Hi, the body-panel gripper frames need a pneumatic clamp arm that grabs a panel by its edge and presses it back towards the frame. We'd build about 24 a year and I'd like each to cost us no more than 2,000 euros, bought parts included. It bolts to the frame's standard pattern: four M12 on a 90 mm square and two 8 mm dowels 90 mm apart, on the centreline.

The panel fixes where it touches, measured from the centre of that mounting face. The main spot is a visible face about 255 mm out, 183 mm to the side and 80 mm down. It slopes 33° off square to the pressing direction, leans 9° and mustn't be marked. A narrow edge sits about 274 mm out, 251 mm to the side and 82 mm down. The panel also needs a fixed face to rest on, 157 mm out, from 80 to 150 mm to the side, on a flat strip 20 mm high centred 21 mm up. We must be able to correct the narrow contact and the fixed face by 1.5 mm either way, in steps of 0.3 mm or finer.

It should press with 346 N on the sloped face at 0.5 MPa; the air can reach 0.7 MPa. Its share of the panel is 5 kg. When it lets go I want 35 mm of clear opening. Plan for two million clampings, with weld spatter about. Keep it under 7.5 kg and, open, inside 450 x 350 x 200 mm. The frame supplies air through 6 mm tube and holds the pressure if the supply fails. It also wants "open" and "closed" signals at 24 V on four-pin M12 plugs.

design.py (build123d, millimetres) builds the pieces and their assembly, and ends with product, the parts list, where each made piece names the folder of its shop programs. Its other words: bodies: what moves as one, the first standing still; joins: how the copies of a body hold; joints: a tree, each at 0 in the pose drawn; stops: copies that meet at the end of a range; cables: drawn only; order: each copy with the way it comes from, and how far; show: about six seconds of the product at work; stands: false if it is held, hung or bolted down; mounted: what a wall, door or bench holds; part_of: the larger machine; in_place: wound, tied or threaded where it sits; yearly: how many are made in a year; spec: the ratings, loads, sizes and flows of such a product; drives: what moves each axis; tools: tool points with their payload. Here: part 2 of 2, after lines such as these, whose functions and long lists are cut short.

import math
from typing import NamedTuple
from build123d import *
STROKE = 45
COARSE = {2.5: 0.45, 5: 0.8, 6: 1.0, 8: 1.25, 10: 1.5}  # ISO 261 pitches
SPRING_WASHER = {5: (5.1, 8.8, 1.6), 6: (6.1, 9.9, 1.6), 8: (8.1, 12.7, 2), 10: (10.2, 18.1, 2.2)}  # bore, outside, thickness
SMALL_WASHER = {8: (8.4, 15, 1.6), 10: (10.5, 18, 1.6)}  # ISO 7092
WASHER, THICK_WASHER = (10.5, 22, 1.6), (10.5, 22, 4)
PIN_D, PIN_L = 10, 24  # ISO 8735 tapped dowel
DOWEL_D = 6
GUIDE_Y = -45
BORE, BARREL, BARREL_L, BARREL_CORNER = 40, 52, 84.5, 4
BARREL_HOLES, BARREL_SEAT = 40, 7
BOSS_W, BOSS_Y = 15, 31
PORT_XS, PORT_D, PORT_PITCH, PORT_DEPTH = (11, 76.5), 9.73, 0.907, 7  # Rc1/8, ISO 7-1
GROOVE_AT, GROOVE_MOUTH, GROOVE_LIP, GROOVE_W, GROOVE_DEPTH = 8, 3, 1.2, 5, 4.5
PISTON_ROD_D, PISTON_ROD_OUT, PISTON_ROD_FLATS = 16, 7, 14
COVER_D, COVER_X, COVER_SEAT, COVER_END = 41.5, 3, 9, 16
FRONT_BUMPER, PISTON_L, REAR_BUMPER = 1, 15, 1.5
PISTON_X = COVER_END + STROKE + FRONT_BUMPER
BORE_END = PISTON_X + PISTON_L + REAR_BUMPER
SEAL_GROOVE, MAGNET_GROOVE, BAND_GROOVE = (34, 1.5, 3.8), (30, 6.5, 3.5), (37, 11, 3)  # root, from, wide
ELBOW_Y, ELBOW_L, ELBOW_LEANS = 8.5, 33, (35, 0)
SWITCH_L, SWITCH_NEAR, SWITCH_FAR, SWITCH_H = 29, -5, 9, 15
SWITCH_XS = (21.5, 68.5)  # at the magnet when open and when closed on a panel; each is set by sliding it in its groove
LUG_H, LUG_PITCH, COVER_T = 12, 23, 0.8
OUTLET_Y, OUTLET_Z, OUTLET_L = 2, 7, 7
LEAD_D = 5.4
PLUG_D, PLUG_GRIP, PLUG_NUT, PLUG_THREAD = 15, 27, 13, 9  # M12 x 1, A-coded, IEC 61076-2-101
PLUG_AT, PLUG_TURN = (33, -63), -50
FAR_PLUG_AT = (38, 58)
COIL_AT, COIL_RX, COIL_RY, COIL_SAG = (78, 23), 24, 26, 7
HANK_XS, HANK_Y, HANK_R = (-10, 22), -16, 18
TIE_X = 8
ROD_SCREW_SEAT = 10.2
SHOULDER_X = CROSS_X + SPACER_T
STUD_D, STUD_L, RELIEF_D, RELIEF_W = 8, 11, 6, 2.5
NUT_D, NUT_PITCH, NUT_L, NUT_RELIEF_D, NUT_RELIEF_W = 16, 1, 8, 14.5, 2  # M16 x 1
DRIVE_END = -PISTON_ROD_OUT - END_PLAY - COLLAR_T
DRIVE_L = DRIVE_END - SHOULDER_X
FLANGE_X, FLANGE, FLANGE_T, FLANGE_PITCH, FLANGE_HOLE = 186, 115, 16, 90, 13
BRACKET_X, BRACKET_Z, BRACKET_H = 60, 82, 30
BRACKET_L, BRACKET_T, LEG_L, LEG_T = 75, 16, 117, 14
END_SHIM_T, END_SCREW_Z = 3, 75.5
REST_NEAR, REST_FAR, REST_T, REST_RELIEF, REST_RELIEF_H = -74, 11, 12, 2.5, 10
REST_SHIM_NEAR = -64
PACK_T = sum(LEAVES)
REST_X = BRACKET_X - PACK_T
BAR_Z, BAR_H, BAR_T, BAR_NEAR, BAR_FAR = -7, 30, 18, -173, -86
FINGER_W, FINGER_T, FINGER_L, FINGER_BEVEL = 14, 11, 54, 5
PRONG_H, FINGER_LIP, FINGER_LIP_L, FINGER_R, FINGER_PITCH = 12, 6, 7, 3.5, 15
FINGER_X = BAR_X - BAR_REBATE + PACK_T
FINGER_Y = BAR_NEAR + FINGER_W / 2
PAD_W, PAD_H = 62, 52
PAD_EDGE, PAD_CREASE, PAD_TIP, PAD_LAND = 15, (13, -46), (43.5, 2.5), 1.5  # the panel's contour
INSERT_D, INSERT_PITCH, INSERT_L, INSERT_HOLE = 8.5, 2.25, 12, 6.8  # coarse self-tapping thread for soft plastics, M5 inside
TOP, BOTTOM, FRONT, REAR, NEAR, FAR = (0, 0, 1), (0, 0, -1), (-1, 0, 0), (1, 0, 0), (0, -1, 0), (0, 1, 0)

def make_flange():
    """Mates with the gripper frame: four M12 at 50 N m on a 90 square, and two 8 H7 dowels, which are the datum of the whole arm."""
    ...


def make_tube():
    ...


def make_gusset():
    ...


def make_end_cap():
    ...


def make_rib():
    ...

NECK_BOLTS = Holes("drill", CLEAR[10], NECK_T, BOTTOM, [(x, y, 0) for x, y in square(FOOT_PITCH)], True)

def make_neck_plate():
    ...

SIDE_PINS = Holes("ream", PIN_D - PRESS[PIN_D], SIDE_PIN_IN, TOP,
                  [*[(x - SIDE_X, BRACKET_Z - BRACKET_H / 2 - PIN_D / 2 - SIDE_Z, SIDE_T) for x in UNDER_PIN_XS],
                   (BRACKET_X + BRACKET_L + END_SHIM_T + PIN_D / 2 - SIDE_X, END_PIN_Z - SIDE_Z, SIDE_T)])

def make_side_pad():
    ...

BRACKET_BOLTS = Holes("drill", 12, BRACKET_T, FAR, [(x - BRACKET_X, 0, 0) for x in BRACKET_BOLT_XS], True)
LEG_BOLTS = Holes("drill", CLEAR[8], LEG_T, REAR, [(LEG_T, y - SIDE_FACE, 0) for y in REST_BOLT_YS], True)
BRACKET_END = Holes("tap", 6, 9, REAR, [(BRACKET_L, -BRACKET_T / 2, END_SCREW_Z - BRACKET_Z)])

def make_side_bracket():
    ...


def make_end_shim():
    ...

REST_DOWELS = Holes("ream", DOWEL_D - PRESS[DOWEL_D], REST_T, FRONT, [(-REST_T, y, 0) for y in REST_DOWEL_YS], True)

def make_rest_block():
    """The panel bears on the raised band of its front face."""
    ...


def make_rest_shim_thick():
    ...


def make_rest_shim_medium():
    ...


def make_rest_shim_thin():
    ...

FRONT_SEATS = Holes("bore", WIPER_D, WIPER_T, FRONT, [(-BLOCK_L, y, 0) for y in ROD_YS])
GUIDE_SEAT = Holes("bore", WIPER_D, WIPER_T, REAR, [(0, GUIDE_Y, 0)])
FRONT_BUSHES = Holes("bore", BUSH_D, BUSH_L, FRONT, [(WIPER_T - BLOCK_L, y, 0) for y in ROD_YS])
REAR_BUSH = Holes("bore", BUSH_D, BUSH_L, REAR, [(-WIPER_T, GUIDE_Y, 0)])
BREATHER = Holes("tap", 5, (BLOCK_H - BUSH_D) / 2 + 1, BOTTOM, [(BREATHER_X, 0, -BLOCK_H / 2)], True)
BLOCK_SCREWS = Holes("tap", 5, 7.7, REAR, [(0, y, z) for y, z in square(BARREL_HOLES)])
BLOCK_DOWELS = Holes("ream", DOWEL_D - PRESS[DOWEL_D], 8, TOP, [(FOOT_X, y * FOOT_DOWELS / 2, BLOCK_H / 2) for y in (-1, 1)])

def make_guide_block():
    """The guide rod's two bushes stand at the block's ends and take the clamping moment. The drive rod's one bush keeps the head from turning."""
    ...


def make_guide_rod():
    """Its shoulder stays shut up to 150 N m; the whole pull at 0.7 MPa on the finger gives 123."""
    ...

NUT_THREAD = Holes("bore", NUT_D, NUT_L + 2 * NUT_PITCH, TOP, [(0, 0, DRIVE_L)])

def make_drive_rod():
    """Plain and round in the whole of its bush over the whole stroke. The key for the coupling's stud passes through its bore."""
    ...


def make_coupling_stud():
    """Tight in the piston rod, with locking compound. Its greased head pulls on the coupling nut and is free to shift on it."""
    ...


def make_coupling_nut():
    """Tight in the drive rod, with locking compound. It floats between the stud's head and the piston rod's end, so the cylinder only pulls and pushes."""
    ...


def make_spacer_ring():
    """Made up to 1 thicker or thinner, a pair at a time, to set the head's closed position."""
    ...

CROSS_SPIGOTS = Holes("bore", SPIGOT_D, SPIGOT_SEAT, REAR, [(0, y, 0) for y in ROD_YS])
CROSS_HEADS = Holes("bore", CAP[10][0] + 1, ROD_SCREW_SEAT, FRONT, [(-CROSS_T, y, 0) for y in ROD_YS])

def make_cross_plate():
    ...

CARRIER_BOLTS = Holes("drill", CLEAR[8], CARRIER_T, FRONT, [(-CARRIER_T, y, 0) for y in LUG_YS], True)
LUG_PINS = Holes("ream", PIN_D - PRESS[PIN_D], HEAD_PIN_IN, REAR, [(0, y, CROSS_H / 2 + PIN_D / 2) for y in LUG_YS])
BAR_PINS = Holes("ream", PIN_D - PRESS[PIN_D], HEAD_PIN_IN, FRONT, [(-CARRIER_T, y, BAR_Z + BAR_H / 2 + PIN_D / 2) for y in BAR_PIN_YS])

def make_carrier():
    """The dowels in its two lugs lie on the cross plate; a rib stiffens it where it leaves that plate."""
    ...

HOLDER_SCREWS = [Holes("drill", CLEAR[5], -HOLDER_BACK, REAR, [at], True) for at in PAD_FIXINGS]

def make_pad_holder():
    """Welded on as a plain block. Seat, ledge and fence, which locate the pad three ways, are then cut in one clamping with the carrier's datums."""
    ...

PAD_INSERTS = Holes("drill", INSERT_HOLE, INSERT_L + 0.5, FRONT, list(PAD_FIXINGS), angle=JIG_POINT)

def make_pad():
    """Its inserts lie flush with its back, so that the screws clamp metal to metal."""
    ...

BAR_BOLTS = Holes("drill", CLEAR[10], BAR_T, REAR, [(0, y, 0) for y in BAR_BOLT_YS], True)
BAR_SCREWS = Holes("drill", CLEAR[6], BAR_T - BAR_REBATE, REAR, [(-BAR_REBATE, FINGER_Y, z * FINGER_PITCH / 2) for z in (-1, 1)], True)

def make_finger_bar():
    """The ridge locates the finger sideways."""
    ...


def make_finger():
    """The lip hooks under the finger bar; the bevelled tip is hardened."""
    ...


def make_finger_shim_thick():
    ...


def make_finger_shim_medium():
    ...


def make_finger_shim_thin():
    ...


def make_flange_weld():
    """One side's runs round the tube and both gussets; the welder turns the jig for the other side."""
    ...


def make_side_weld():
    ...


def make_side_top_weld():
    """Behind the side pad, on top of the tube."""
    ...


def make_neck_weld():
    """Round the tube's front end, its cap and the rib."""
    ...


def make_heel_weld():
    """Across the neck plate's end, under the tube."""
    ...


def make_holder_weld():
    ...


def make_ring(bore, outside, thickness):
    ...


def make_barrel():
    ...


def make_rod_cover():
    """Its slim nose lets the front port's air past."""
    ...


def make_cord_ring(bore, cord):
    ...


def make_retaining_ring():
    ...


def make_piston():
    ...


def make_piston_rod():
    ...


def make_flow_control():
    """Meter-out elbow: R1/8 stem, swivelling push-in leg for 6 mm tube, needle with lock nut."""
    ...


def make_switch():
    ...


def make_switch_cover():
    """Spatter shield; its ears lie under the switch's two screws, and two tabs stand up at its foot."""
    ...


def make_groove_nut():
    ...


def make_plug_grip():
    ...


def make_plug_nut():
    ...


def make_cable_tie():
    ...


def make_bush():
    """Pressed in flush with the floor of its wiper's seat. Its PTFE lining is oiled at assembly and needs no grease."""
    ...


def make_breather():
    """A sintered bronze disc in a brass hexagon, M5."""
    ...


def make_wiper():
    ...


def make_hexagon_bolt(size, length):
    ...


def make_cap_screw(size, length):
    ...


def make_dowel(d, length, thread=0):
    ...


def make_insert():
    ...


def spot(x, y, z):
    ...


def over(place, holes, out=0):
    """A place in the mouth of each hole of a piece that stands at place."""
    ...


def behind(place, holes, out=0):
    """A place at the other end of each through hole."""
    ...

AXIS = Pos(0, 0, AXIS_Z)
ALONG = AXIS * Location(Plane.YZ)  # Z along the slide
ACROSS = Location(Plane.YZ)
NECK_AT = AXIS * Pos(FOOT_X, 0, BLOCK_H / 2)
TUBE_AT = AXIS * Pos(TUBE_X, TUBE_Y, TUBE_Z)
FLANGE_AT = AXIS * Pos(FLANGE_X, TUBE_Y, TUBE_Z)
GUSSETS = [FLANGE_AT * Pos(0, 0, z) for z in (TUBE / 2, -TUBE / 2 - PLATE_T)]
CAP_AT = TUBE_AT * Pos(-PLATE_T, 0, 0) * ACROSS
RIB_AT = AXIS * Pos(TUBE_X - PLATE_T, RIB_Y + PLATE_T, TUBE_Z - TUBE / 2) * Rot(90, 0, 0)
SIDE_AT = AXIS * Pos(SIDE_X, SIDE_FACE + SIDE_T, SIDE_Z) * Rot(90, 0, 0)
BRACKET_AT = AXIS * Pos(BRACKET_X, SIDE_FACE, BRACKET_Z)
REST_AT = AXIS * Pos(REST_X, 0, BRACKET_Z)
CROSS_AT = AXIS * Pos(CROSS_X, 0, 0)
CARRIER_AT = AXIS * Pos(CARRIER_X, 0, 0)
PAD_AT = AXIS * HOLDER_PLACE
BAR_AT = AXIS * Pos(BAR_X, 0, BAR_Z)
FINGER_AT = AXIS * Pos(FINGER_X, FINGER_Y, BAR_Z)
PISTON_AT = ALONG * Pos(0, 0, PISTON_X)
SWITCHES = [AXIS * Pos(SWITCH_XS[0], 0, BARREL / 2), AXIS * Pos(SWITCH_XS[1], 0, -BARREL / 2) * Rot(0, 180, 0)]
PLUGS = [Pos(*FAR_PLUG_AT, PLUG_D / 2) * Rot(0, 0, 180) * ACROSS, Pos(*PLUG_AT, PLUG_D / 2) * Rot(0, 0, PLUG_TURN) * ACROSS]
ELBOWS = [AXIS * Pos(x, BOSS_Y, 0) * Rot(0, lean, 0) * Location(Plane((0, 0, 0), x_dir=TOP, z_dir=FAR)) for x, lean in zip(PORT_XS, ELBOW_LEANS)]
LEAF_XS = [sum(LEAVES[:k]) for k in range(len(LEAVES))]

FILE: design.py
REST_LEAVES = [REST_AT * Pos(x, 0, 0) * ACROSS for x in LEAF_XS]
FINGER_LEAVES = [FINGER_AT * Pos(x - PACK_T, 0, 0) * ACROSS for x in LEAF_XS]
HANK_Z = LEAD_D / 2 + 1  # its lowest turn


def bolted(seats, washer, spring):
    """Places of flat washer, spring washer and bolt on each seat."""
    return [[seat * Pos(0, 0, up) for seat in seats] for up in (0, washer, washer + spring)]


FOOT_SET = bolted(behind(NECK_AT, NECK_BOLTS), SMALL_WASHER[10][2], SPRING_WASHER[10][2])
BAR_SET = bolted(behind(BAR_AT, BAR_BOLTS), THICK_WASHER[2], SPRING_WASHER[10][2])
BRACKET_SET = bolted(behind(BRACKET_AT, BRACKET_BOLTS), WASHER[2], SPRING_WASHER[10][2])
CARRIER_SET = bolted(over(CARRIER_AT, CARRIER_BOLTS), SMALL_WASHER[8][2], SPRING_WASHER[8][2])
REST_SET = bolted(over(BRACKET_AT, LEG_BOLTS), SMALL_WASHER[8][2], SPRING_WASHER[8][2])
FINGER_SET = bolted(behind(BAR_AT, BAR_SCREWS), 0, SPRING_WASHER[6][2])
BARREL_SET = bolted(over(AXIS, BLOCK_SCREWS, BARREL_L - BARREL_SEAT), 0, SPRING_WASHER[5][2])
PAD_SET = bolted([at for holes in HOLDER_SCREWS for at in behind(PAD_AT, holes)], 0, SPRING_WASHER[5][2])
END_SET = bolted(over(BRACKET_AT, BRACKET_END, END_SHIM_T), 0, SPRING_WASHER[6][2])


def top_lead():
    """From the upper switch, two and a half turns on the barrel, then down behind it to its plug."""
    z = BARREL / 2 + LEAD_D / 2 + 2.5
    way = [(spot(SWITCH_XS[0] + SWITCH_L / 2 + OUTLET_L, OUTLET_Y, BARREL / 2 + OUTLET_Z), REAR)]
    for k in range(21):
        a = math.radians(45 * k - 90)
        way.append((spot(COIL_AT[0] + COIL_RX * math.cos(a), COIL_AT[1] + COIL_RY * math.sin(a), z + (LEAD_D + 0.4) * k / 8 - COIL_SAG * (1 + math.sin(a)) / 2),
                    (-COIL_RX * math.sin(a), COIL_RY * math.cos(a), 0.9 - COIL_SAG * math.cos(a) / 2)))
    x, y = COIL_AT[0] - 19, FAR_PLUG_AT[1]
    return way + [(spot(x, y - 5, z - 12), BOTTOM), ([x, y, PLUG_D / 2 + x - FAR_PLUG_AT[0]], BOTTOM), ([*FAR_PLUG_AT, PLUG_D / 2], FRONT)]


def low_lead():
    """From the lower switch, twice round the hank and out through the tie to its plug."""
    left, right = HANK_XS
    way = [(spot(SWITCH_XS[1] - SWITCH_L / 2 - OUTLET_L, OUTLET_Y, -BARREL / 2 - OUTLET_Z), FRONT)]
    for turn in range(3):
        z = HANK_Z + turn * LEAD_D
        way += [([left, HANK_Y + HANK_R, z], FRONT), ([left - HANK_R, HANK_Y, z], NEAR), ([left, HANK_Y - HANK_R, z], REAR)]
        if turn < 2:
            way += [([right, HANK_Y - HANK_R, z], REAR), ([right + HANK_R, HANK_Y, z + 2], FAR), ([right, HANK_Y + HANK_R, z + LEAD_D], FRONT)]
    out = (math.cos(math.radians(PLUG_TURN)), math.sin(math.radians(PLUG_TURN)), 0)
    return way + [([TIE_X, HANK_Y - HANK_R, z], (1, -0.28, 0)), ([*PLUG_AT, PLUG_D / 2], out)]


if __name__ == "__main__":
    gusset, flange_weld, bush, spacer, wiper = make_gusset(), make_flange_weld(), make_bush(), make_spacer_ring(), make_wiper()
    pin, foot_dowel, rest_dowel = make_dowel(PIN_D, PIN_L, 6), make_dowel(DOWEL_D, 16), make_dowel(DOWEL_D, 24)
    bolt_10, bar_bolt, bolt_8 = make_hexagon_bolt(10, 35), make_hexagon_bolt(10, 40), make_hexagon_bolt(8, 30)
    rod_screw, barrel_screw, finger_screw = make_cap_screw(10, 30), make_cap_screw(5, 85), make_cap_screw(6, 25)
    pad_screw, switch_screw, insert = make_cap_screw(5, 35), make_cap_screw(2.5, 16), make_insert()
    spring = {size: make_ring(*sizes) for size, sizes in SPRING_WASHER.items()}
    small = {size: make_ring(*sizes) for size, sizes in SMALL_WASHER.items()}
    washer, thick_washer, flow_control = make_ring(*WASHER), make_ring(*THICK_WASHER), make_flow_control()
    switch, switch_cover, groove_nut, plug_grip, plug_nut = make_switch(), make_switch_cover(), make_groove_nut(), make_plug_grip(), make_plug_nut()
    rest_leaf, finger_leaf = make_rest_shim_thin(), make_finger_shim_thin()
    assembly = Compound(children=[
        FLANGE_AT * make_flange(),  # Flange-1
        TUBE_AT * make_tube(),  # Tube-1
        *[at * gusset for at in GUSSETS],  # Gusset
        CAP_AT * make_end_cap(),  # End cap-1
        RIB_AT * make_rib(),  # Rib-1
        NECK_AT * make_neck_plate(),  # Neck plate-1
        SIDE_AT * make_side_pad(),  # Side pad-1
        *[FLANGE_AT * Rot(turn, 0, 0) * flange_weld for turn in (0, 180)],  # Flange weld
        FLANGE_AT * make_side_weld(),  # Side weld-1
        FLANGE_AT * make_side_top_weld(),  # Side top weld-1
        FLANGE_AT * make_neck_weld(),  # Neck weld-1
        FLANGE_AT * make_heel_weld(),  # Heel weld-1
        PAD_AT * make_holder_weld(),  # Holder weld-1
        BRACKET_AT * make_side_bracket(),  # Side bracket-1
        BRACKET_AT * Pos(BRACKET_L, -BRACKET_T / 2, 0) * ACROSS * make_end_shim(),  # End shim-1
        REST_AT * make_rest_block(),  # Rest block-1
        REST_LEAVES[0] * make_rest_shim_thick(),  # Rest shim thick-1
        REST_LEAVES[1] * make_rest_shim_medium(),  # Rest shim medium-1
        *[at * rest_leaf for at in REST_LEAVES[2:]],  # Rest shim thin
        AXIS * make_guide_block(),  # Guide block-1
        *[at * bush for seats in (FRONT_BUSHES, REAR_BUSH) for at in over(AXIS, seats)],  # Bush
        *[at * wiper for seats in (FRONT_SEATS, GUIDE_SEAT) for at in over(AXIS, seats)],  # Wiper
        over(AXIS, BREATHER)[0] * make_breather(),  # Breather-1
        AXIS * Pos(SHOULDER_X, GUIDE_Y, 0) * ACROSS * make_guide_rod(),  # Guide rod-1
        AXIS * Pos(SHOULDER_X, 0, 0) * ACROSS * make_drive_rod(),  # Drive rod-1
        ALONG * Pos(0, 0, DRIVE_END) * make_coupling_nut(),  # Coupling nut-1
        ALONG * Pos(0, 0, -PISTON_ROD_OUT) * make_coupling_stud(),  # Coupling stud-1
        *[at * spacer for at in over(CROSS_AT, CROSS_SPIGOTS)],  # Spacer ring
        CROSS_AT * make_cross_plate(),  # Cross plate-1
        CARRIER_AT * make_carrier(),  # Carrier-1
        PAD_AT * make_pad_holder(),  # Pad holder-1
        PAD_AT * make_pad(),  # Pad-1
        BAR_AT * make_finger_bar(),  # Finger bar-1
        FINGER_AT * make_finger(),  # Finger-1
        FINGER_LEAVES[0] * make_finger_shim_thick(),  # Finger shim thick-1
        FINGER_LEAVES[1] * make_finger_shim_medium(),  # Finger shim medium-1
        *[at * finger_leaf for at in FINGER_LEAVES[2:]],  # Finger shim thin
        AXIS * make_barrel(),  # Cylinder barrel-1
        ALONG * make_rod_cover(),  # Rod cover-1
        ALONG * Pos(0, 0, 6) * make_cord_ring(38, 2),  # Cover seal-1
        ALONG * Pos(0, 0, COVER_X - 1.75) * make_retaining_ring(),  # Retaining ring-1
        ALONG * Pos(0, 0, 6) * make_cord_ring(15.5, 3.5),  # Rod seal-1
        ALONG * Pos(0, 0, COVER_SEAT) * make_ring(PISTON_ROD_D, 18, COVER_END - COVER_SEAT),  # Rod bearing-1
        ALONG * make_piston_rod(),  # Piston rod-1
        PISTON_AT * make_piston(),  # Piston-1
        PISTON_AT * Pos(0, 0, SEAL_GROOVE[1] + SEAL_GROOVE[2] / 2) * make_cord_ring(33.5, 3.5),  # Piston seal-1
        PISTON_AT * Pos(0, 0, MAGNET_GROOVE[1]) * make_ring(MAGNET_GROOVE[0], BORE - 1, MAGNET_GROOVE[2]),  # Magnet ring-1
        PISTON_AT * Pos(0, 0, BAND_GROOVE[1]) * make_ring(BAND_GROOVE[0], BORE - 0.1, BAND_GROOVE[2]),  # Wear band-1
        PISTON_AT * Pos(0, 0, -FRONT_BUMPER) * make_ring(20, 30, FRONT_BUMPER),  # Front bumper-1
        PISTON_AT * Pos(0, 0, PISTON_L) * make_ring(0.1, 16, REAR_BUMPER),  # Rear bumper-1
        *[at * flow_control for at in ELBOWS],  # Flow control
        *[at * switch for at in SWITCHES],  # Switch
        *[at * switch_cover for at in SWITCHES],  # Switch cover
        *[at * groove_nut for at in SWITCHES],  # Groove nut
        *[at * Pos(x * LUG_PITCH / 2, -GROOVE_AT, LUG_H) * switch_screw for at in SWITCHES for x in (-1, 1)],  # Switch screw
        *[at * plug_grip for at in PLUGS],  # Plug grip
        *[at * plug_nut for at in PLUGS],  # Plug nut
        Pos(TIE_X, HANK_Y - HANK_R, HANK_Z + LEAD_D) * make_cable_tie(),  # Cable tie-1
        *[at * pin for place, holes in ((SIDE_AT, SIDE_PINS), (CARRIER_AT, LUG_PINS), (CARRIER_AT, BAR_PINS)) for at in over(place, holes, -holes.depth)],  # Locating pin
        *[at * foot_dowel for at in over(AXIS, BLOCK_DOWELS, -BLOCK_DOWELS.depth)],  # Foot dowel
        *[at * Rot(180, 0, 0) * rest_dowel for at in over(REST_AT, REST_DOWELS, -2)],  # Rest dowel
        *[at * insert for at in over(PAD_AT, PAD_INSERTS)],  # Pad insert
        *[at * Rot(0, 0, 30) * bolt_10 for at in FOOT_SET[2] + BRACKET_SET[2]],  # Bolt M10
        *[at * bar_bolt for at in BAR_SET[2]],  # Bar bolt
        *[at * spring[10] for at in FOOT_SET[1] + BRACKET_SET[1] + BAR_SET[1]],  # Spring washer M10
        *[at * small[10] for at in FOOT_SET[0]],  # Small washer M10
        *[at * thick_washer for at in BAR_SET[0]],  # Thick washer M10
        *[at * washer for at in BRACKET_SET[0]],  # Washer M10
        *[at * bolt_8 for at in REST_SET[2] + CARRIER_SET[2]],  # Bolt M8
        *[at * spring[8] for at in REST_SET[1] + CARRIER_SET[1]],  # Spring washer M8
        *[at * small[8] for at in CARRIER_SET[0] + REST_SET[0]],  # Small washer M8
        *[at * finger_screw for at in FINGER_SET[2]],  # Finger screw
        END_SET[2][0] * make_cap_screw(6, 12),  # Shim screw-1
        *[at * spring[6] for at in FINGER_SET[1] + END_SET[1]],  # Spring washer M6
        *[at * rod_screw for at in over(CROSS_AT, CROSS_HEADS, -ROD_SCREW_SEAT)],  # Rod screw
        *[at * barrel_screw for at in BARREL_SET[2]],  # Cylinder screw
        *[at * spring[5] for at in BARREL_SET[1] + PAD_SET[1]],  # Spring washer M5
        *[at * pad_screw for at in PAD_SET[2]],  # Pad screw
    ])


def copies(name, *numbers):
    return [f"{name}-{n}" for n in numbers]


def put(names, way=None, travel=0):
    return {"put": names if isinstance(names, list) else [names], **({"from": list(way), "travel": travel} if way else {})}


def made(folder, material, finish):
    return {"folder": folder, "material": material, "finish": finish}


def unit(name, material, finish, grams, **more):
    return {"bought": name, "material": material, "finish": finish, "grams": grams, **more}


def thread(male, d, pitch, start, end):
    return {"male": male, "d": d, "pitch": pitch, "from": list(start), "to": list(end)}


ALLOY, STEEL, STAINLESS, SHAFT = "aluminium 6061-T6", "steel C45", "stainless steel 304", "hardened shaft steel"
TOUGH, BRONZE, BRASS, URETHANE = "alloy steel 42CrMo4", "phosphor bronze", "brass C360", "TPU"
BLACK = "blackened steel"
FILLER, WELD_METAL = "TIG filler rod ER5356, 3.2", "aluminium 5052-H32"
CYLINDER = "compact air cylinder, double acting, bore 40, stroke 45, magnet piston, rubber bumpers, 1 MPa"
SWITCH = "weld-field-immune cylinder switch 24 V 40 mA, two-wire, with cover and groove nut"
PLUG = "moulded M12 plug, 4 pins, A-coded, 24 V"
CYLINDER_FIXED = ["Cylinder barrel-1", "Rod cover-1", "Cover seal-1", "Retaining ring-1", "Rod seal-1", "Rod bearing-1"]
CYLINDER_MOVING = ["Piston rod-1", "Piston-1", "Piston seal-1", "Magnet ring-1", "Wear band-1", "Front bumper-1", "Rear bumper-1"]
REST_PACK = ["Rest shim thick-1", "Rest shim medium-1", *copies("Rest shim thin", 1, 2)]
FINGER_PACK = ["Finger shim thick-1", "Finger shim medium-1", *copies("Finger shim thin", 1, 2)]
PAD_SLOPE = math.atan2(PAD_TIP[0] - PAD_CREASE[0], PAD_TIP[1] - PAD_LAND - PAD_CREASE[1])
INTO_PAD = list((PAD_AT * Pos(-math.cos(PAD_SLOPE), math.sin(PAD_SLOPE), 0)).position - PAD_AT.position)
PAD_POINT = list((PAD_AT * Pos((PAD_CREASE[0] + PAD_TIP[0]) / 2, (PAD_CREASE[1] + PAD_TIP[1] - PAD_LAND) / 2, -PAD_H / 2)).position)
FINGER_POINT = spot(FINGER_X + FINGER_L - FINGER_BEVEL / 2, FINGER_Y, BAR_Z + (PRONG_H - BAR_H) / 2)
AIR_INLETS = [list((at * Pos(ELBOW_L - 2, 0, ELBOW_Y)).position) for at in ELBOWS]
CHAMBERS = [spot((COVER_END + PISTON_X) / 2, 0, BORE / 3), spot(BORE_END - REAR_BUMPER / 2, 0, BORE / 3)]
PULL_AREA = math.pi / 4 * (BORE ** 2 - PISTON_ROD_D ** 2)
PULL, PEAK_PULL = round(0.5 * PULL_AREA), round(0.7 * PULL_AREA)  # newtons at 0.5 and 0.7 MPa

product = {
    "name": "Pneumatic slide clamp on a welded aluminium arm",
    "yearly": 24,
    "part_of": "robot gripper frame for body panels",
    "stands": False,
    "mounted": ["Flange-1"],
    "pieces": {
        "Flange": made("flange", ALLOY, "aluminium"),
        "Tube": made("tube", ALLOY, "aluminium"),
        "Gusset": made("gusset", ALLOY, "aluminium"),
        "End cap": made("end_cap", ALLOY, "aluminium"),
        "Rib": made("rib", ALLOY, "aluminium"),
        "Neck plate": made("neck_plate", ALLOY, "aluminium"),
        "Side pad": made("side_pad", ALLOY, "aluminium"),
        "Side bracket": made("side_bracket", STEEL, BLACK),
        "End shim": made("end_shim", STEEL, BLACK),
        "Rest block": made("rest_block", STEEL, BLACK),
        "Rest shim thick": made("rest_shim_thick", STAINLESS, "stainless steel"),
        "Rest shim medium": made("rest_shim_medium", STAINLESS, "stainless steel"),
        "Rest shim thin": made("rest_shim_thin", STAINLESS, "stainless steel"),
        "Guide block": made("guide_block", ALLOY, "#73715c hard anodised aluminium"),
        "Guide rod": made("guide_rod", SHAFT, "chrome"),
        "Drive rod": {**made("drive_rod", SHAFT, "chrome"), "threads": [thread(False, NUT_D, NUT_PITCH, (0, 0, DRIVE_L), (0, 0, DRIVE_L - NUT_THREAD.depth))]},
        "Coupling nut": {**made("coupling_nut", BRONZE, "bronze"), "threads": [thread(True, NUT_D, NUT_PITCH, (0, 0, -NUT_RELIEF_W), (0, 0, -NUT_L))]},
        "Coupling stud": {**made("coupling_stud", TOUGH, BLACK), "threads": [thread(True, STUD_D, COARSE[STUD_D], (0, 0, RELIEF_W), (0, 0, STUD_L))]},
        "Spacer ring": made("spacer_ring", TOUGH, "#c9b23c zinc steel"),
        "Cross plate": made("cross_plate", STEEL, "steel"),
        "Carrier": made("carrier", ALLOY, "aluminium"),
        "Pad holder": made("pad_holder", ALLOY, "aluminium"),
        "Pad": made("pad", URETHANE, "#a8433b plastic"),  # milled from a block of cast polyurethane, 70 Shore D
        "Finger bar": made("finger_bar", ALLOY, "aluminium"),
        "Finger": made("finger", TOUGH, BLACK),
        "Finger shim thick": made("finger_shim_thick", STAINLESS, "stainless steel"),
        "Finger shim medium": made("finger_shim_medium", STAINLESS, "stainless steel"),
        "Finger shim thin": made("finger_shim_thin", STAINLESS, "stainless steel"),
        "Flange weld": unit(FILLER, WELD_METAL, "aluminium", 25),
        "Side weld": unit(FILLER, WELD_METAL, "aluminium", 8),
        "Side top weld": unit(FILLER, WELD_METAL, "aluminium", 4),
        "Neck weld": unit(FILLER, WELD_METAL, "aluminium", 15),
        "Heel weld": unit(FILLER, WELD_METAL, "aluminium", 4),
        "Holder weld": unit(FILLER, WELD_METAL, "aluminium", 17),
        "Cylinder barrel": unit(CYLINDER, "aluminium 6063-T6", "aluminium", 300,
                                threads=[thread(False, PORT_D, PORT_PITCH, (x, BOSS_Y, 0), (x, BOSS_Y - PORT_DEPTH, 0)) for x in PORT_XS]),
        "Rod cover": unit(CYLINDER, ALLOY, "aluminium", 30),
        "Cover seal": unit(CYLINDER, "rubber NBR", "black rubber", 0.5),
        "Retaining ring": unit(CYLINDER, "spring steel", BLACK, 6),
        "Rod seal": unit(CYLINDER, "rubber NBR", "black rubber", 0.7),
        "Rod bearing": unit(CYLINDER, "phosphor bronze", "bronze", 3),
        "Piston rod": unit(CYLINDER, STEEL, "chrome", 114, threads=[thread(False, 8, 1.25, (0, 0, -PISTON_ROD_OUT), (0, 0, 13 - PISTON_ROD_OUT))]),
        "Piston": unit(CYLINDER, ALLOY, "aluminium", 37),
        "Piston seal": unit(CYLINDER, "rubber NBR", "black rubber", 1.4),
        "Magnet ring": unit(CYLINDER, "bonded ferrite", "dark grey plastic", 6),
        "Wear band": unit(CYLINDER, "acetal (POM)", "white plastic", 0.7),
        "Front bumper": unit(CYLINDER, "rubber NBR", "black rubber", 0.5),
        "Rear bumper": unit(CYLINDER, "rubber NBR", "black rubber", 0.4),
        "Flow control": unit("meter-out flow control elbow R1/8 for 6 mm tube, 1 MPa", "brass C360", "brass", 32,
                             threads=[thread(True, PORT_D, PORT_PITCH, (0, 0, 0), (0, 0, 1 - PORT_DEPTH))]),
        "Switch": unit(SWITCH, "PBT-GF30", "#b4b6a4 plastic", 16),
        "Switch cover": unit(SWITCH, STAINLESS, "stainless steel", 2),
        "Groove nut": unit(SWITCH, STAINLESS, "stainless steel", 3,
                           threads=[thread(False, 2.5, 0.45, (x * LUG_PITCH / 2, -GROOVE_AT, -GROOVE_LIP), (x * LUG_PITCH / 2, -GROOVE_AT, -GROOVE_LIP - 3)) for x in (-1, 1)]),
        # Each plug comes moulded on its switch's lead, and its nut turns
        "Plug grip": unit(PLUG, "PVC", "#3c3e42 plastic", 4),
        "Plug nut": unit(PLUG, "brass C360", "#d8d4b4 nickel", 12),
        "Cable tie": unit("cable tie 3.6 x 100", "PA6", "black plastic", 0.4),
        "Bush": unit("ISO 3547 wrapped plain bush 20 x 23 x 10, steel-backed, PTFE-lined", "PTFE-lined steel", "steel", 7),
        "Breather": unit("breather filter M5, sintered bronze, 40 micron", BRASS, "brass", 2, threads=[thread(True, 5, COARSE[5], (0, 0, 0), (0, 0, -4))]),
        "Wiper": unit("metal-cased polyurethane rod wiper 20 x 28 x 4", "TPU", "#cfc860 plastic", 4),
        "Locating pin": unit("ISO 8735 tapped dowel pin 10 x 24", "bearing steel 100Cr6", "steel", 13),
        "Foot dowel": {"bought": "ISO2338 6x16"},
        "Rest dowel": {"bought": "ISO2338 6x24"},
        "Pad insert": unit("self-tapping threaded insert for soft plastics M5, 8.5 x 2.25 x 12", BRASS, "brass", 3,
                           threads=[thread(True, INSERT_D, -INSERT_PITCH, (0, 0, 0), (0, 0, -INSERT_L)), thread(False, 5, COARSE[5], (0, 0, 0), (0, 0, -INSERT_L))]),
        "Bolt M10": {"bought": "ISO4017 M10x35", "finish": BLACK},
        "Bar bolt": {"bought": "ISO4017 M10x40", "finish": BLACK},
        "Bolt M8": {"bought": "ISO4017 M8x30", "finish": BLACK},
        "Spring washer M10": unit("DIN 127 spring lock washer M10", "spring steel", BLACK, 2.7),
        "Spring washer M8": unit("DIN 7980 spring lock washer M8", "spring steel", BLACK, 1.1),
        "Spring washer M6": unit("DIN 7980 spring lock washer M6", "spring steel", BLACK, 0.6),
        "Spring washer M5": unit("DIN 7980 spring lock washer M5", "spring steel", BLACK, 0.5),
        "Small washer M10": unit("ISO 7092 washer M10", "mild steel S235", BLACK, 2.1),
        "Small washer M8": unit("ISO 7092 washer M8", "mild steel S235", BLACK, 1.5),
        "Washer M10": unit("JIS B 1256 washer 10.5 x 22 x 1.6", "mild steel S235", BLACK, 3.7),
        "Thick washer M10": unit("hardened washer 10.5 x 22 x 4", STEEL, BLACK, 9),
        "Finger screw": {"bought": "ISO4762 M6x25", "finish": BLACK},
        "Shim screw": {"bought": "ISO4762 M6x12", "finish": BLACK},
        "Cylinder screw": {"bought": "ISO4762 M5x85", "finish": BLACK},
        "Pad screw": {"bought": "ISO4762 M5x35", "finish": BLACK},
        # Rod and switch screws have no lock washer: they go in with medium locking compound
        "Rod screw": {"bought": "ISO4762 M10x30", "finish": BLACK},  # class 12.9, tightened to 70 N m for 40 kN
        "Switch screw": {"bought": "ISO4762 M2.5x16", "finish": "stainless steel"},
    },
    "bodies": {
        "arm": ["Flange-1"],
        "head": [*CYLINDER_MOVING, "Coupling stud-1", "Coupling nut-1", "Guide rod-1", "Drive rod-1", *copies("Spacer ring", 1, 2),
                 "Cross plate-1", *copies("Rod screw", 1, 2), *copies("Spring washer M5", 5, 6),
                 "Carrier-1", "Pad holder-1", "Holder weld-1", "Pad-1", *copies("Pad insert", 1, 2), *copies("Pad screw", 1, 2), *copies("Locating pin", 4, 5, 6, 7),
                 *copies("Bolt M8", 3, 4), *copies("Spring washer M8", 3, 4), *copies("Small washer M8", 1, 2),
                 "Finger bar-1", *copies("Bar bolt", 1, 2), *copies("Spring washer M10", 7, 8), *copies("Thick washer M10", 1, 2),
                 "Finger-1", *FINGER_PACK, *copies("Finger screw", 1, 2), *copies("Spring washer M6", 1, 2)],
    },
    "joins": [
        # AC TIG fillets with 5356 filler, left as welded
        *[[a, b, "weld"] for a, b in (("Tube-1", "Neck plate-1"), ("End cap-1", "Tube-1"), ("End cap-1", "Neck plate-1"), ("Rib-1", "Neck plate-1"),
                                      ("Rib-1", "End cap-1"), ("Tube-1", "Flange-1"), ("Gusset-1", "Tube-1"), ("Gusset-1", "Flange-1"), ("Gusset-2", "Tube-1"),
                                      ("Gusset-2", "Flange-1"), ("Side pad-1", "Tube-1"), ("Pad holder-1", "Carrier-1"),
                                      ("Flange weld-1", "Tube-1"), ("Flange weld-2", "Tube-1"), ("Side weld-1", "Tube-1"), ("Side top weld-1", "Tube-1"),
                                      ("Neck weld-1", "Tube-1"), ("Heel weld-1", "Tube-1"), ("Holder weld-1", "Pad holder-1"))],
        *[[name, "Guide block-1", "press"] for name in copies("Bush", 1, 2, 3) + copies("Wiper", 1, 2, 3) + copies("Foot dowel", 1, 2)],
        *[[name, "Side pad-1", "press"] for name in copies("Locating pin", 1, 2, 3)],
        *[[name, "Carrier-1", "press"] for name in copies("Locating pin", 4, 5, 6, 7)],
        *[[name, "Rest block-1", "press"] for name in copies("Rest dowel", 1, 2)],
    ],
    "joints": [{"name": "clamp", "type": "slide", "on": "arm", "moves": "head", "at": spot(0, 0, 0), "axis": list(FRONT), "range": [0, STROKE]}],
    "stops": [{"joint": "clamp", "at": 0, "between": ["Rear bumper-1", "Cylinder barrel-1"]},
              {"joint": "clamp", "at": STROKE, "between": ["Front bumper-1", "Rod cover-1"]}],
    # Pad and finger press the panel on to supports that belong to the gripper frame, inside the robot's guarded cell.
    "drives": [{"joint": "clamp", "by": ["Cylinder barrel-1", "Piston rod-1"], "rated": PULL, "peak": PEAK_PULL, "speed": 300, "brake": False}],
    "tools": [{"on": "Pad-1", "at": PAD_POINT, "payload_kg": 5}],  # this clamp's share of a panel; an estimate
    # Air: 0.5 MPa (0.7 at most) from the gripper frame's detented 5/2 valve, by 6 mm tube. Flow control-1 feeds the rod side and
    #   closes the clamp; Flow control-2 feeds the piston side and opens it. The cell's stop circuit cuts the valve's supply, and
    #   its pilot check valves hold the panel.
    # 24 V DC from the frame's short-circuit-proof input block, 40 mA a switch, two cores in each lead (pins 1 and 4):
    #   Switch-1, "open", by the first cable to Plug-1; Switch-2, "closed", by the second cable to Plug-2. No cable crosses the slide.
    "cables": [{"d": LEAD_D, "finish": "#55585a rubber", "through": [["arm", at, list(way)] for at, way in lead]} for lead in (top_lead(), low_lead())],
    "order": [
        {"group": "arm", "steps": [
            put("Neck plate-1"), put("Tube-1", TOP, 20), put("End cap-1", FRONT, 30), put("Rib-1", TOP, 50), put("Flange-1", REAR, 20),
            put("Gusset-1", TOP, 40), put("Gusset-2", BOTTOM, 40), put("Side pad-1", NEAR, 20),
            # the beads are laid molten, run by run; each is put from the side that the torch works on
            put("Flange weld-1", NEAR, 70), put("Flange weld-2", FAR, 70), put("Side weld-1", NEAR, 30), put("Side top weld-1", TOP, 20),
            put("Neck weld-1", TOP, 70), put("Heel weld-1", BOTTOM, 20), put(copies("Locating pin", 1, 2, 3), NEAR, 20)]},
        {"group": "drive rod", "steps": [put("Coupling nut-1"), put("Coupling stud-1", FRONT, 25), put("Drive rod-1", FRONT, 20)]},
        {"group": "cylinder", "steps": [
            # a long key turns the stud through the drive rod's bore, while a spanner holds the piston rod's flats
            put(CYLINDER_FIXED + CYLINDER_MOVING), put("@drive rod", FRONT, 20), put(copies("Flow control", 1, 2), FAR, 20),
            put(copies("Groove nut", 1, 2), REAR, 90), put(["Switch-1", "Switch cover-1"], TOP, 20), put(copies("Switch screw", 1, 2), TOP, 25),
            put(["Switch-2", "Switch cover-2"], BOTTOM, 20), put(copies("Switch screw", 3, 4), BOTTOM, 25)]},
        {"group": "slide", "steps": [
            put("Guide block-1"), put(copies("Bush", 1, 2), FRONT, 30), put("Bush-3", REAR, 30), put("Breather-1", BOTTOM, 10),
            put(copies("Wiper", 1, 2), FRONT, 10), put("Wiper-3", REAR, 10), put(copies("Foot dowel", 1, 2), TOP, 15),
            put("@cylinder", REAR, 95), put(copies("Spring washer M5", 1, 2, 3, 4), REAR, 15), put(copies("Cylinder screw", 1, 2, 3, 4), REAR, 95),
            put("Guide rod-1", FRONT, 140),
            put(copies("Spacer ring", 1, 2), FRONT, 15), put("Cross plate-1", FRONT, 15), put(copies("Rod screw", 1, 2), FRONT, 35)]},
        {"group": "carrier", "steps": [
            put("Carrier-1"), put("Pad holder-1", REAR, 20), put("Holder weld-1", REAR, 70),
            put(copies("Locating pin", 4, 5), REAR, 20), put(copies("Locating pin", 6, 7), FRONT, 20)]},
        {"group": "pad", "steps": [put("Pad-1"), put(copies("Pad insert", 1, 2), FRONT, 25)]},

        {"group": "head", "steps": [
            put("@carrier"), put("@pad", REAR, 40), put(copies("Spring washer M5", 5, 6), FRONT, 40), put(copies("Pad screw", 1, 2), FRONT, 65),
            put("Finger bar-1", FRONT, 20), put(copies("Thick washer M10", 1, 2), FRONT, 10), put(copies("Spring washer M10", 7, 8), FRONT, 10),
            put(copies("Bar bolt", 1, 2), FRONT, 45), *[put(name, NEAR, 20) for name in FINGER_PACK], put("Finger-1", NEAR, 20),
            put(copies("Spring washer M6", 1, 2), FRONT, 10), put(copies("Finger screw", 1, 2), FRONT, 30)]},
        {"group": "rest block", "steps": [put("Rest block-1"), put(copies("Rest dowel", 1, 2), REAR, 15), *[put(name, REAR, 20) for name in REST_PACK]]},
        {"group": "rest", "steps": [
            put("Side bracket-1"), put("@rest block", FRONT, 20),
            put(copies("Small washer M8", 3, 4), REAR, 10), put(copies("Spring washer M8", 1, 2), REAR, 10), put(copies("Bolt M8", 1, 2), REAR, 35),
            put("End shim-1", REAR, 10), put("Spring washer M6-3", REAR, 10), put("Shim screw-1", REAR, 15)]},
        put("@arm"), put("@slide", BOTTOM, 40),
        put(copies("Small washer M10", 1, 2, 3, 4), TOP, 10), put(copies("Spring washer M10", 1, 2, 3, 4), TOP, 10), put(copies("Bolt M10", 1, 2, 3, 4), TOP, 40),
        put("@head", FRONT, 120),
        put(copies("Small washer M8", 1, 2), FRONT, 10), put(copies("Spring washer M8", 3, 4), FRONT, 10), put(copies("Bolt M8", 3, 4), FRONT, 35),
        put("@rest", NEAR, 30),
        put(copies("Washer M10", 1, 2), NEAR, 10), put(copies("Spring washer M10", 5, 6), NEAR, 10), put(copies("Bolt M10", 5, 6), NEAR, 40),
        put(["Plug grip-1", "Plug nut-1"], FAR, 40), put(["Plug grip-2", "Plug nut-2"], NEAR, 40), {"put": ["Cable tie-1"], "in_place": "tied"},
    ],
    "show": [{"move": {"clamp": STROKE}, "seconds": 1}, {"move": {"clamp": STROKE}, "seconds": 0.7}, {"move": {"clamp": 0}, "seconds": 1.2},
             {"move": {"clamp": 0}, "seconds": 1.1}, {"move": {"clamp": STROKE}, "seconds": 1}, {"move": {"clamp": 0}, "seconds": 1}],
    "spec": {
        "grams": 6500,
        "size": [350, None, None],
        "volts": 24,
        "mates": [["Flange-1", f"holes {FLANGE_PITCH}"]],
        "flows": [{"of": "air", "bar": 7, "in": inlet, "out": chamber} for inlet, chamber in zip(AIR_INLETS, CHAMBERS)],
        # The pad is to press with 346 N, the pull of a bare 32 bore. With 35 N of seal drag and its own side force it gets 400 N at
        #   the oiled lining's friction of 0.05, and 350 N at 0.08. The finger alone, 166 off the axis, gets 370 and 320 N.
        "work": [{"drive": "clamp", "by": "fluid", "out": "clamp", "travel": STROKE, "newtons": 346, "rated": PULL}],
        "loads": [{"on": "Pad-1", "newtons": round(PULL / math.cos(PAD_SLOPE)), "way": INTO_PAD, "at": PAD_POINT},
                  {"on": "Finger-1", "newtons": PULL, "way": list(FRONT), "at": FINGER_POINT},
                  {"on": "Rest block-1", "newtons": PULL, "way": list(REAR), "at": spot(REST_X - REST_T, REST_SHIM_NEAR, BRACKET_Z)},
                  {"in": "Cylinder barrel-1", "bar": 10}],
    },
}
